**Hand-over after the visit: pot hanging chain**

The customer fits out open-air museums and restored farm kitchens where people cook over an open hearth. They need a pot hanging chain: it hangs from a peg in the chimney, carries a cauldron over the fire, and lets the cook change the pot's height. They would take 150 a year.

**What it meets**
- The chimney peg: round iron, up to 25 mm thick, with a free end.
- The pot's bail: round iron, 5 to 12 mm thick.

**What it must do**
- Carry a full cauldron of 20 kg. Every chain is to be hung with twice that before delivery and must not take a set.
- At its lowest, hold the bail 1.1 to 1.45 m below the top of the peg.
- Raise the pot by at least 350 mm, in steps of no more than 90 mm.
- Let the cook reset it with one hand, pot off, with no more than 20 N. The hand hold must be at least 200 mm above the bail.
- Keep the pot on if something knocks it or its hanger up by 25 mm.
- Have no loose piece that can drop into the fire. Surplus length must stay above the bail at every setting.
- Weigh no more than 2.2 kg.

**Surroundings**
Flame, smoke, soot, grease and steam, daily for years. Soot must not jam the adjustment. Nothing on the surface may burn off or give fumes over food.

**Looks**
It hangs in historic rooms, so it should pass for traditional smith's work, with no weld beads or modern fastenings in sight.

**Our means**
We are a general metalworking firm with machining, forging, welding, sheet work, bar bending and finishing. We can also call on foundries, platers, spring makers and steel stockists.

The designer's answer:

## What the pot asks of the chain

A 20 kg cauldron pulls with about 200 N, so the test load is 400 N. Every piece in the load path must stay below yield at 400 N. For mild steel S235 that is 235 MPa, cold.

There are two load cases, because the pot hangs differently at the lowest setting and when raised. The height range of 350 mm, in steps of 90 mm at most, needs at least four steps.

## Changing the height without a loose piece

| Option | At the brief's limits | Verdict |
|---|---|---|
| Toothed bar with a sliding loop | Needs more than 350 mm of toothed bar running in a guide | Soot and grease collect on the sliding faces |
| Plain chain with a separate S-hook | Any link is a setting | The hook comes free at each change and can fall in the fire |
| Large links above a long rod, hooked at both ends and tied to the chain by an eye | Six of the links are settings | Chosen |

At the lowest setting the rod hangs by its side eye. To raise the pot, the cook lifts the rod and puts its top hook through a higher link. The passed links hang in a loop that ends at the eye, so nothing comes loose.

That loop limits how short the rod can be. With the hook in the highest setting link, 434 mm of chain hangs between that link and the eye, which is 35 mm lower. The loop reaches (434 + 35) / 2 = 235 mm below the hook's seat. A 250 mm rod would put it almost level with the bail. The reach of 1.1 m asks for more: with 732 mm of chain above the eye, the bail must sit at least 368 mm below it. This rod has its bail seat 581 mm below the hook's seat, so the loop stays more than 300 mm clear.

## Links that a hook can enter

Bought short-link chain is the obvious shortcut. In 8 mm bar its pitch is 24 mm, and its opening is little wider than the bar. A hook about 9 mm thick cannot sit there beside the next link.

The links are therefore made as large ovals. A taut link adds its inside length to the chain, and that is also the step in height. Four setting links of 8 mm bar are 66 x 53 mm inside. Below them are a heavy link (78 x 56 mm), a round link (63 x 56 mm) and the bottom link (95 x 60 mm), all of 9 mm bar.

The bottom link is long for a reason. The first step up is its inside length less the 35 mm between the top hook's seat and the eye's bearing face: 95 - 35 = 60 mm. A 66 mm link would give only 31 mm.

Taken as a ring of 34 mm mean radius, a setting link at 400 N sees 0.318 x 400 x 34 / 50 = 86 MPa at its ends. In 6 mm bar this would be about 200 MPa, with little left for wear. With 12 mm bar in every link, the chain would weigh about 2.5 kg, over the limit.

## Reaching down from the peg

The top ring is a squat oval of 11 mm bar, 41 mm high and 57 mm wide inside. A 25 mm peg and the upper link's 9 mm bar take 34 mm of the height. The upper link is 81 x 44 mm inside.

Below it, an eye bar adds 110 mm of reach for about 90 g. The bottom link weighs more and reaches only 95 mm. The eye bar is a 5 mm strap with a 20 mm eye curled at each end. Its pull runs 12.5 mm off the strap's middle, so the 9 mm waist sees 400 x 12.5 / 37.5 + 400 / 45 = 142 MPa. This is the highest stress among the chain members.

## One rod, two hooks and an eye

The shank is 12 mm square with crowned faces; the rod is 606 mm long overall.

- **Top hook:** it opens downward, and its point reaches 41 mm below the seat.
- **Pot hook:** it is 32 mm deep, with a mouth of about 34 mm at the bud and about 27 mm at the neck. A 12 mm bail passes easily.
- **Side eye:** a loop of 6.5 mm section with a 16.5 mm opening for the 9 mm link. It is on the pot hook's side of the shank, so the rod leans less than 2° at the lowest setting.
- **Twist:** two left-hand turns in 160 mm, as ornament and hand hold.

If the eye's loaded leg worked alone as a cantilever, it would see 400 x 12 / 27 = 178 MPa. The rest of the loop shares the load, so the true figure is lower. The shank is waisted to 9 mm under the eye and sees 400 x 22.5 / 122 + 4 = 78 MPa there. The corners of the twist see 400 x 21 / 188 + 3 = 48 MPa, and the roots of both hooks about as much.

A bent bar with a welded-on eye would put welds at the feet of that loop, where it is stressed most. One forging avoids them.

## Making 150 a year

All pieces are S235. It bends, forges and welds readily, and it bends a long way before it breaks.

| Piece | Count | Process | What it asks of the shape |
|---|---|---|---|
| Top ring, upper link | 1 each | Round bar bent open, threaded, closed, butt welded | True arcs; a weld that can be reached |
| Setting links | 4 | Same | End radius of 27 mm on the centre line |
| Heavy, round and bottom links | 1 each | Same | The same 27 mm radius, so one former bends seven links |
| Eye bar | 1 | Strap laser-cut, both ends curled, tumbled | One thickness; 10 mm inside radius, which stretches the strap 20 % |
| Rod | 1 | Round bar heated, drawn out, bent, struck in dies, trimmed, pierced, dressed | Hooks and eye in one plane; crowned faces as draft |

Each link's weld is in the middle of one side. In a ring the bending moment there is little more than half that at the ends, and no neighbour rubs on it. The welds are dressed flush.

The finish is bare blackening, rinsed and dried. A film of oil would smoke off over the food in the first fire, so none is put on, and each chain is packed dry in a sealed bag. Zinc and paint are ruled out over a fire. No parts are bought in.

## Closing the chain in order

1. Start with the finished eye bar. Thread, close and weld the upper link, then the top ring.
2. Add the four setting links and the heavy link to the other eye, one at a time.
3. Separately, close the bottom link through the rod's eye.
4. Join the two halves with the round link.
5. Dress the welds, try the top hook in all six settings, measure the length at the lowest setting and again with the top hook in a link, hang 400 N both ways, check that neither length has changed, inspect the welds, then blacken, rinse, dry and bag.

## Check against the brief

| Target | Verdict |
|---|---|
| 25 mm peg | Met: 7 mm to spare beside the upper link |
| Bail of 5 to 12 mm | Met: narrowest entry about 27 mm |
| 20 kg, no set at twice the load | Missed for now: cold, the sums hold, with 178 MPa the highest figure, but the sections are not yet sized for the heat of the fire; each chain still to be tested |
| Bail 1.1 to 1.45 m below the peg | Met: 732 mm of chain + 546 mm of rod = 1.28 m |
| Rise of 350 mm, steps up to 90 mm | Met: about 400 mm in six steps of 60 to 78 mm |
| Reset with one hand, up to 20 N | Force met: rod 0.67 kg + half of 0.62 kg of slack links, about 10 N; one-handed use to be tested |
| Hand hold 200 mm above the bail | Met: the twist starts 273 mm above the seat |
| Stays on after a 25 mm knock | Met: about 30 mm at the pot hook and 40 mm at the top hook when the raised rod leans |
| No loose piece; surplus above the bail | Met: more than 300 mm clear at the highest setting |
| Up to 2.2 kg | Met as drawn: rod 0.67 kg + links 0.96 kg + eye bar 0.09 kg = 1.7 kg; to be summed again after sizing for heat, rust and wear |
| Soot must not jam it | Met: no sliding fits, at least 7 mm of play at the joints |
| No fumes from the surface | Met: bare blackening, with no oil, zinc or paint to burn off |
| Daily use for years | Not shown: the sections have no worked-out allowance for rust, scale and wear |
| Looks | To be judged on the first chain |
| 150 a year | Feasible; not costed |

The trade-offs I accept:

- A pair of forging dies is a large outlay for 150 rods a year.
- The chain relies on nine sound welds, which is why every chain is test-loaded.
- Neither hook has a latch, and there is no swivel.
- The eye bar's edges are only tumbled, so the links will bed into them a little.
- When raised, the rod leans about 4°, because the two hooks are on opposite sides of the shank. The pot itself still hangs plumb from its bail.

One hazard I do not accept: the load test is done cold, and steel weakens in a strong flame. This could drop a boiling pot, so before release the load-bearing sections must be checked and sized for the heat they reach, which may use up some of the 0.5 kg left under the weight limit. For that, the temperature of each piece has to be measured over a strong fire, at the lowest and the highest setting. The model doesn't have this change yet: its sections are sized cold.

Rust stays open too. Bare blackening rusts sooner than oiled, above all in a hearth that stands cold and damp. Before release, the steel lost to rust, scale and wear over the years must be worked out and added to the sections.

design.py (build123d, millimetres) builds the pieces and their assembly, and ends with product, the parts list, where each made piece names the folder of its shop programs. Its other words: bodies: what moves as one, the first standing still; joints: a tree, each at 0 in the pose drawn; holds_by: the pair that keeps a setting, or hand, or load; order: each copy with the way it comes from, and how far; show: about six seconds of the product at work; stands: false if it is held, hung or bolted down; mounted: what a wall, door or bench holds; set: formed after fitting; slack: loose by nature, but captive; carries: the load of its use; yearly: how many are made in a year; spec: the ratings, loads, sizes and flows of such a product.

FILE: design.py
import math
from collections import namedtuple
from itertools import pairwise

from build123d import *


# Links are four-arc ovals, measured on the centre line of the bar.
# Each is butt welded in the middle of one side, where no neighbour rubs, and dressed flush
Oval = namedtuple("Oval", "length width end_radius bar")
FORMER = 27  # the ends of the seven lower links are bent round one former
TOP_RING = Oval(52, 68, 41, 11)
UPPER_LINK = Oval(90, 53, 23, 9)
SETTING_LINK = Oval(74, 61, FORMER, 8)
HEAVY_LINK = Oval(87, 65, FORMER, 9)
ROUND_LINK = Oval(72, 65, FORMER, 9)
BOTTOM_LINK = Oval(104, 69, FORMER, 9)

STRAP = 5  # thickness
STRAP_END, STRAP_WAIST, STRAP_TIP, STRAP_FLARE = 12, 9, 7.5, 20
CURL_SPAN = 90  # from eye to eye
CURL_RADIUS, CURL_ANGLE = 2 * STRAP, 305  # inside of the eyes: the strap stretches 20 %, which it bears cold
CURL_TAPER = 120  # the last degrees of a curl narrow to the tip

# Rod: one hot forging with its hooks, side eye and twist. The shank runs along x, from the root of the top hook to that of the pot hook.
BAR, BAR_CORNER, SHANK = 12, 2, 550
CROWN = 0.16  # each face of the square bulges by this share of its half width, which is its draft in the dies
TWIST_AT, TWIST_LENGTH, TWIST_TURNS = 130, 160, 2  # left-handed, in the full section
TWIST_STEPS = 64

# Hooks: centre-line radius, angle, and the sections of the drawn-out end as
# (distance from the root, width, thickness, shift toward the outside, corner radius)
Hook = namedtuple("Hook", "radius angle sections")
TOP_HOOK = Hook(21, 180, [
    (0, BAR, BAR, 0, BAR_CORNER),
    (12, 12, 10.5, 0.5, 2),  # flattened crook
    (30, 9.5, 9, 1, 2),
    (60, 7.5, 6.5, 2, 2),
    (78, 5.5, 5, 3, 1.5),
    (90, 2.5, 2.5, 3.5, 1),  # blunt point
])
POT_HOOK = Hook(19, 153, [
    (0, BAR, BAR, 0, BAR_CORNER),
    (5, 12.5, 11.5, 0, 2),
    (12, 15, 10.5, 1, 2.5),
    (25, 17.5, 9, 2.5, 2.5),  # spread seat
    (38, 12, 8.5, 1.5, 2.5),
    (53, 6.5, 7, -0.5, 2.5),  # neck
    (70, 9, 8.5, 0, 3),  # bud
    (77, 7, 7, -0.5, 2.5),
    (80, 4.5, 4.5, -1, 1.5),
])
HOOK_STEPS, TIP_ROUND = 24, 0.8

# Side eye: a loop that blends into the shank, which is waisted under it; measured on its centre line and from the shank's axis.
EYE_BAR, EYE_AT, EYE_WIDTH, EYE_HEIGHT, EYE_CORNER, EYE_BLEND = 6.5, 26, 23, 29, 9, 4
EYE_WAIST, EYE_STEPS = 9, 12

STEEL = "mild steel S235"
WORKING_LOAD = 200  # N: a full cauldron of 20 kg
PROOF_LOAD = 2 * WORKING_LOAD  # hung on every chain before it is blackened

LAY = {
    "Top ring-1": ((0.5, 0, 17, 176, -15, -16), None),
    "Upper link-1": ((54, 2, 12.5, 188, 0, 17), (17.5, 1, 11.5)),
    "Eye bar-1": ((144.5, -6, 0, -8, 0, 0), (98.5, 3, 14)),
    "Setting link-1": ((227, -19.5, 18.5, -6, -6, -21), (190.5, -13, 13.5)),
    "Setting link-2": ((290, -24.5, 19, -9, 3, 29), (258.5, -22.5, 20.5)),
    "Setting link-3": ((353, -34.5, 13.5, -10, 4, -15), (325.5, -31, 17)),
    "Setting link-4": ((413.5, -51, 16.5, -18, -8, 18), (379, -40, 11)),
    "Heavy link-1": ((468, -36, 24.5, -14, 17, -151), (438, -46, 24.5)),
    "Round link-1": ((534.5, -44.5, 14, -154, -8, 14), (511, -41.5, 14.5)),
    "Bottom link-1": ((608, -45, 19.5, 176, 7, -22), (556.5, -42.5, 13)),
    "Rod-1": ((632, -66, 32, -2, 1, -23), (661, -48.5, 25)),
}

# Threading each open link through its gap, from its place outward: it turns about a point on its length
# (distance from its middle, axis, angle) and leaves by straight moves
THREADING = {
    "Upper link-1": (-20, [0, 1, 4], 115, [[40, 50, 40]]),
    "Top ring-1": (-10, [1, -4, 6], 100, [[-20, -30, 50]]),
    "Setting link-1": (-12, [0, 4, 9], 110, [[30, -30, -60]]),
    "Setting link-2": (-15, [-1, -2, 4], 105, [[50, 10, -50]]),
    "Setting link-3": (-18, [2, 3, 6], 105, [[30, 20, 60]]),
    "Setting link-4": (-9, [0, -1, 2], 135, [[60, -50, 10]]),
    "Heavy link-1": (-38, [-1, 3, -1], 45, [[20, -40, 50]]),
    "Bottom link-1": (-18, [-1, -5, 9], 120, [[0, 110, -40]]),
    "Round link-1": (-1, [-2, -3, -5], 110, [[62, 16, 4], [60, 0, -80]]),
}

SECONDS = [1.3, 1.5, 1.3, 0.9, 1]
RAISING = {
    "Setting link-1": [(9, 15, 24)] * 5,
    "Setting link-2": [(-8, 8, 29)] * 5,
    "Setting link-3": [(-1, -26, -7), (39, -69, -8), (61, -86, -26), (61, -88, -24), (64, -86, -26)],
    "Setting link-4": [(-1, 9, 2), (10, 16, 10), (5, 23, 8), (-7, 30, 8), (-6, 33, 8)],
    "Heavy link-1": [(11, -21, -9), (-5, 12, 9), (-11, 22, 19), (2, 27, 23), (7, 30, 25)],
    "Round link-1": [(-27, 24, -6), (-70, 64, 11), (-96, 69, 12), (-108, 67, 19), (-112, 65, 23)],
    "Bottom link-1": [(-29, 22, 7), (-52, 23, 16), (-83, 27, 22), (-75, 25, 28), (-66, 17, 29)],
    "Rod-1": [(29, -28, -3), (49, -56, 6), (59, -74, 3), (67, -78, 3), (73, -77, 0)],
}


def oval_arcs(oval):
    """Radius and angle of a link's arcs, once round from the weld."""
    a, b, r = oval.length / 2, oval.width / 2, oval.end_radius
    side_radius = ((a - r) ** 2 + b**2 - r**2) / (2 * (b - r))
    side = 2 * math.degrees(math.atan((a - r) / (side_radius - b)))
    return [(side_radius, side / 2), (r, 180 - side), (side_radius, side), (r, 180 - side), (side_radius, side / 2)]


def make_link(oval):
    weld = Plane((0, oval.width / 2, 0), z_dir=(-1, 0, 0))
    with BuildPart() as link:
        with BuildLine() as line:
            at, way = weld.origin, weld.z_dir
            for radius, angle in oval_arcs(oval):
                arc = JernArc(at, way, radius, angle)
                at, way = arc @ 1, arc % 1
        with BuildSketch(weld):
            Circle(oval.bar / 2)
        sweep(path=line.line)
    return link.part


def make_top_ring():
    return make_link(TOP_RING)


def make_upper_link():
    return make_link(UPPER_LINK)


def make_setting_link():
    return make_link(SETTING_LINK)


def make_heavy_link():
    return make_link(HEAVY_LINK)


def make_round_link():
    return make_link(ROUND_LINK)


def make_bottom_link():
    return make_link(BOTTOM_LINK)


def make_eye_bar():
    root = CURL_SPAN / 2
    with BuildPart() as bar:
        with BuildSketch():
            with BuildLine():
                waist = Line((0, STRAP_WAIST / 2), (root - STRAP_FLARE, STRAP_WAIST / 2))
                flare = TangentArc(waist @ 1, (root, STRAP_END / 2), tangent=(1, 0))
                Polyline(flare @ 1, (root, 0), (0, 0), waist @ 0)
            make_face()
            mirror(about=Plane.XZ)
        extrude(amount=STRAP)
        curl = Axis((root, 0, STRAP + CURL_RADIUS), (0, -1, 0))
        revolve(faces().sort_by(Axis.X)[-1], curl, CURL_ANGLE - CURL_TAPER)
        sections = []
        for left in range(CURL_TAPER, -1, -10):
            with BuildSketch(Plane.YZ.offset(root), mode=Mode.PRIVATE) as section:
                Rectangle(STRAP_TIP + (STRAP_END - STRAP_TIP) * left / CURL_TAPER, STRAP, align=(Align.CENTER, Align.MIN))
            sections.append(section.sketch.rotate(curl, CURL_ANGLE - left))
        loft(sections)
        mirror(about=Plane.YZ)
    return bar.part


def bar_section(width=BAR, thickness=BAR, corner=BAR_CORNER):
    """A hammered bar's section: four crowned faces and round corners."""
    x, y = (1 - CROWN) * width / 2, (1 - CROWN) * thickness / 2
    with BuildSketch(mode=Mode.PRIVATE) as section:
        with BuildLine():
            for side in 1, -1:
                ThreePointArc((side * x, -y), (side * width / 2, 0), (side * x, y))
                ThreePointArc((-x, side * y), (0, side * thickness / 2), (x, side * y))
        make_face()
        fillet(section.vertices(), corner)
    return section.face()


def hook_plane(hook, distance):
    """The plane across a hook that leaves the origin along x and bends toward y; its x points to the inside."""
    bent = min(distance, hook.radius * math.radians(hook.angle))
    turn = Pos(Y=hook.radius) * Rot(Z=math.degrees(bent / hook.radius)) * Pos(distance - bent, -hook.radius)
    return Plane(turn * Plane.YZ.location)


def between(rows, at):
    """The row at a given first value, on the smooth curve through all rows."""
    weights = [math.prod((at - other[0]) / (row[0] - other[0]) for other in rows if other is not row) for row in rows]
    return [math.fsum(w * v for w, v in zip(weights, column)) for column in zip(*rows)]


def hook_end(hook):
    rows = [between(hook.sections, hook.sections[-1][0] * step / HOOK_STEPS) for step in range(HOOK_STEPS + 1)]
    with BuildPart() as end:
        loft([hook_plane(hook, distance) * Pos(-shift) * bar_section(width, thickness, corner) for distance, width, thickness, shift, corner in rows])
        fillet(faces().filter_by(GeomType.PLANE).sort_by(SortBy.AREA)[0].edges(), TIP_ROUND)
    return end.part


def twist_at(share):
    """Place and angle of the shank at a share of the twist's length; the twist is tightest in the middle and slackens to both ends."""
    return TWIST_AT + share * TWIST_LENGTH, -360 * TWIST_TURNS * share**2 * (3 - 2 * share)


def make_rod():
    square = Plane.YZ * bar_section()
    left, right = EYE_AT - EYE_WIDTH / 2, EYE_AT + EYE_WIDTH / 2
    with BuildPart() as rod:
        # Waist and side eye
        bites = [(BAR - EYE_WAIST) * math.sin(math.pi * step / EYE_STEPS) ** 4 for step in range(EYE_STEPS + 1)]
        loft([Plane.YZ.offset(2 * EYE_AT * step / EYE_STEPS) * Pos(-bite / 2) * bar_section(BAR - bite) for step, bite in enumerate(bites)])
        with BuildLine() as loop:
            FilletPolyline((left, 0), (left, EYE_HEIGHT), (right, EYE_HEIGHT), (right, 0), radius=EYE_CORNER)
        with BuildSketch(Plane.XZ), Locations((left, 0)):
            Circle(EYE_BAR / 2)
        sweep(path=loop.line)
        fillet(rod.edges(Select.NEW), EYE_BLEND)
        # Shank and twist
        extrude(Pos(2 * EYE_AT) * square, TWIST_AT - 2 * EYE_AT)
        loft([Pos(x) * Rot(X=angle) * square for x, angle in (twist_at(step / TWIST_STEPS) for step in range(TWIST_STEPS + 1))])
        extrude(Pos(SHANK) * square, TWIST_AT + TWIST_LENGTH - SHANK)
        # Hooks
        add(Pos(SHANK) * hook_end(POT_HOOK))
        add(Rot(Z=180) * hook_end(TOP_HOOK))
    return rod.part


def place(member):
    x, y, z, heading, pitch, roll = LAY[member][0]
    return Pos(x, y, z) * Rot(Z=heading) * Rot(Y=pitch) * Rot(X=roll)


if __name__ == "__main__":
    setting_link = make_setting_link()
    assembly = Compound(children=[
        place("Top ring-1") * make_top_ring(),  # Top ring-1
        place("Upper link-1") * make_upper_link(),  # Upper link-1
        place("Eye bar-1") * make_eye_bar(),  # Eye bar-1
        *[place(member) * setting_link for member in LAY if member.startswith("Setting link")],  # Setting link
        place("Heavy link-1") * make_heavy_link(),  # Heavy link-1
        place("Round link-1") * make_round_link(),  # Round link-1
        place("Bottom link-1") * make_bottom_link(),  # Bottom link-1
        place("Rod-1") * make_rod(),  # Rod-1
    ])

body = {member: member.lower().replace("-", " ") for member in LAY}
iron = {"material": STEEL, "finish": "blackened steel"}
_, seat_width, _, seat_shift, _ = between(POT_HOOK.sections, POT_HOOK.radius * math.pi / 2)
pot_seat = place("Rod-1") * Pos(SHANK + POT_HOOK.radius + seat_shift - seat_width / 2, POT_HOOK.radius)
*upper_links, bottom_link, joining_link = [
    {"put": [link], "turn": {"at": list((place(link) * Pos(pivot)).position), "axis": axis, "angle": angle}, "path": path}
    for link, (pivot, axis, angle, path) in THREADING.items()]
product = {
    "name": "Hearth chain",
    "yearly": 150,
    # "set": a link is threaded open, then closed
    "pieces": {
        "Top ring": {"folder": "top_ring", **iron, "set": True},
        "Upper link": {"folder": "upper_link", **iron, "set": True},
        "Eye bar": {"folder": "eye_bar", **iron},
        "Setting link": {"folder": "setting_link", **iron, "set": True},
        "Heavy link": {"folder": "heavy_link", **iron, "set": True},
        "Round link": {"folder": "round_link", **iron, "set": True},
        "Bottom link": {"folder": "bottom_link", **iron, "set": True},
        "Rod": {"folder": "rod", **iron},
    },
    "bodies": {body[member]: [member] for member in LAY},
    "joints": [{"name": body[lower], "type": "ball", "on": body[upper], "moves": body[lower], "at": list(LAY[lower][1]), "axis": [1, 0, 0],
                "slack": True, "holds_by": "hand"} for upper, lower in pairwise(LAY)],
    "order": [
        {"put": ["Eye bar-1"]},
        *upper_links,
        {"group": "lower end", "steps": [{"put": ["Rod-1"]}, bottom_link]},
        {"put": ["@lower end"], "from": [1, 0, 0], "travel": 60},
        joining_link,
    ],
    "show": [{"move": {f"{body[member]}.{way}": angle for member, moves in RAISING.items() for way, angle in zip(("tilt", "lean", "turn"), moves[n])},
              "seconds": seconds} for n, seconds in enumerate(SECONDS)],
    "carries": [{"on": ["Rod-1"], "newtons": WORKING_LOAD, "way": [1, 0, 0]}],
    "stands": False,
    "mounted": ["Top ring-1"],
    "spec": {"size": [1250, None, None], "grams": 1800,
             "loads": [{"on": "Rod-1", "newtons": WORKING_LOAD, "way": [1, 0, 0], "at": list(pot_seat.position)}]},
}
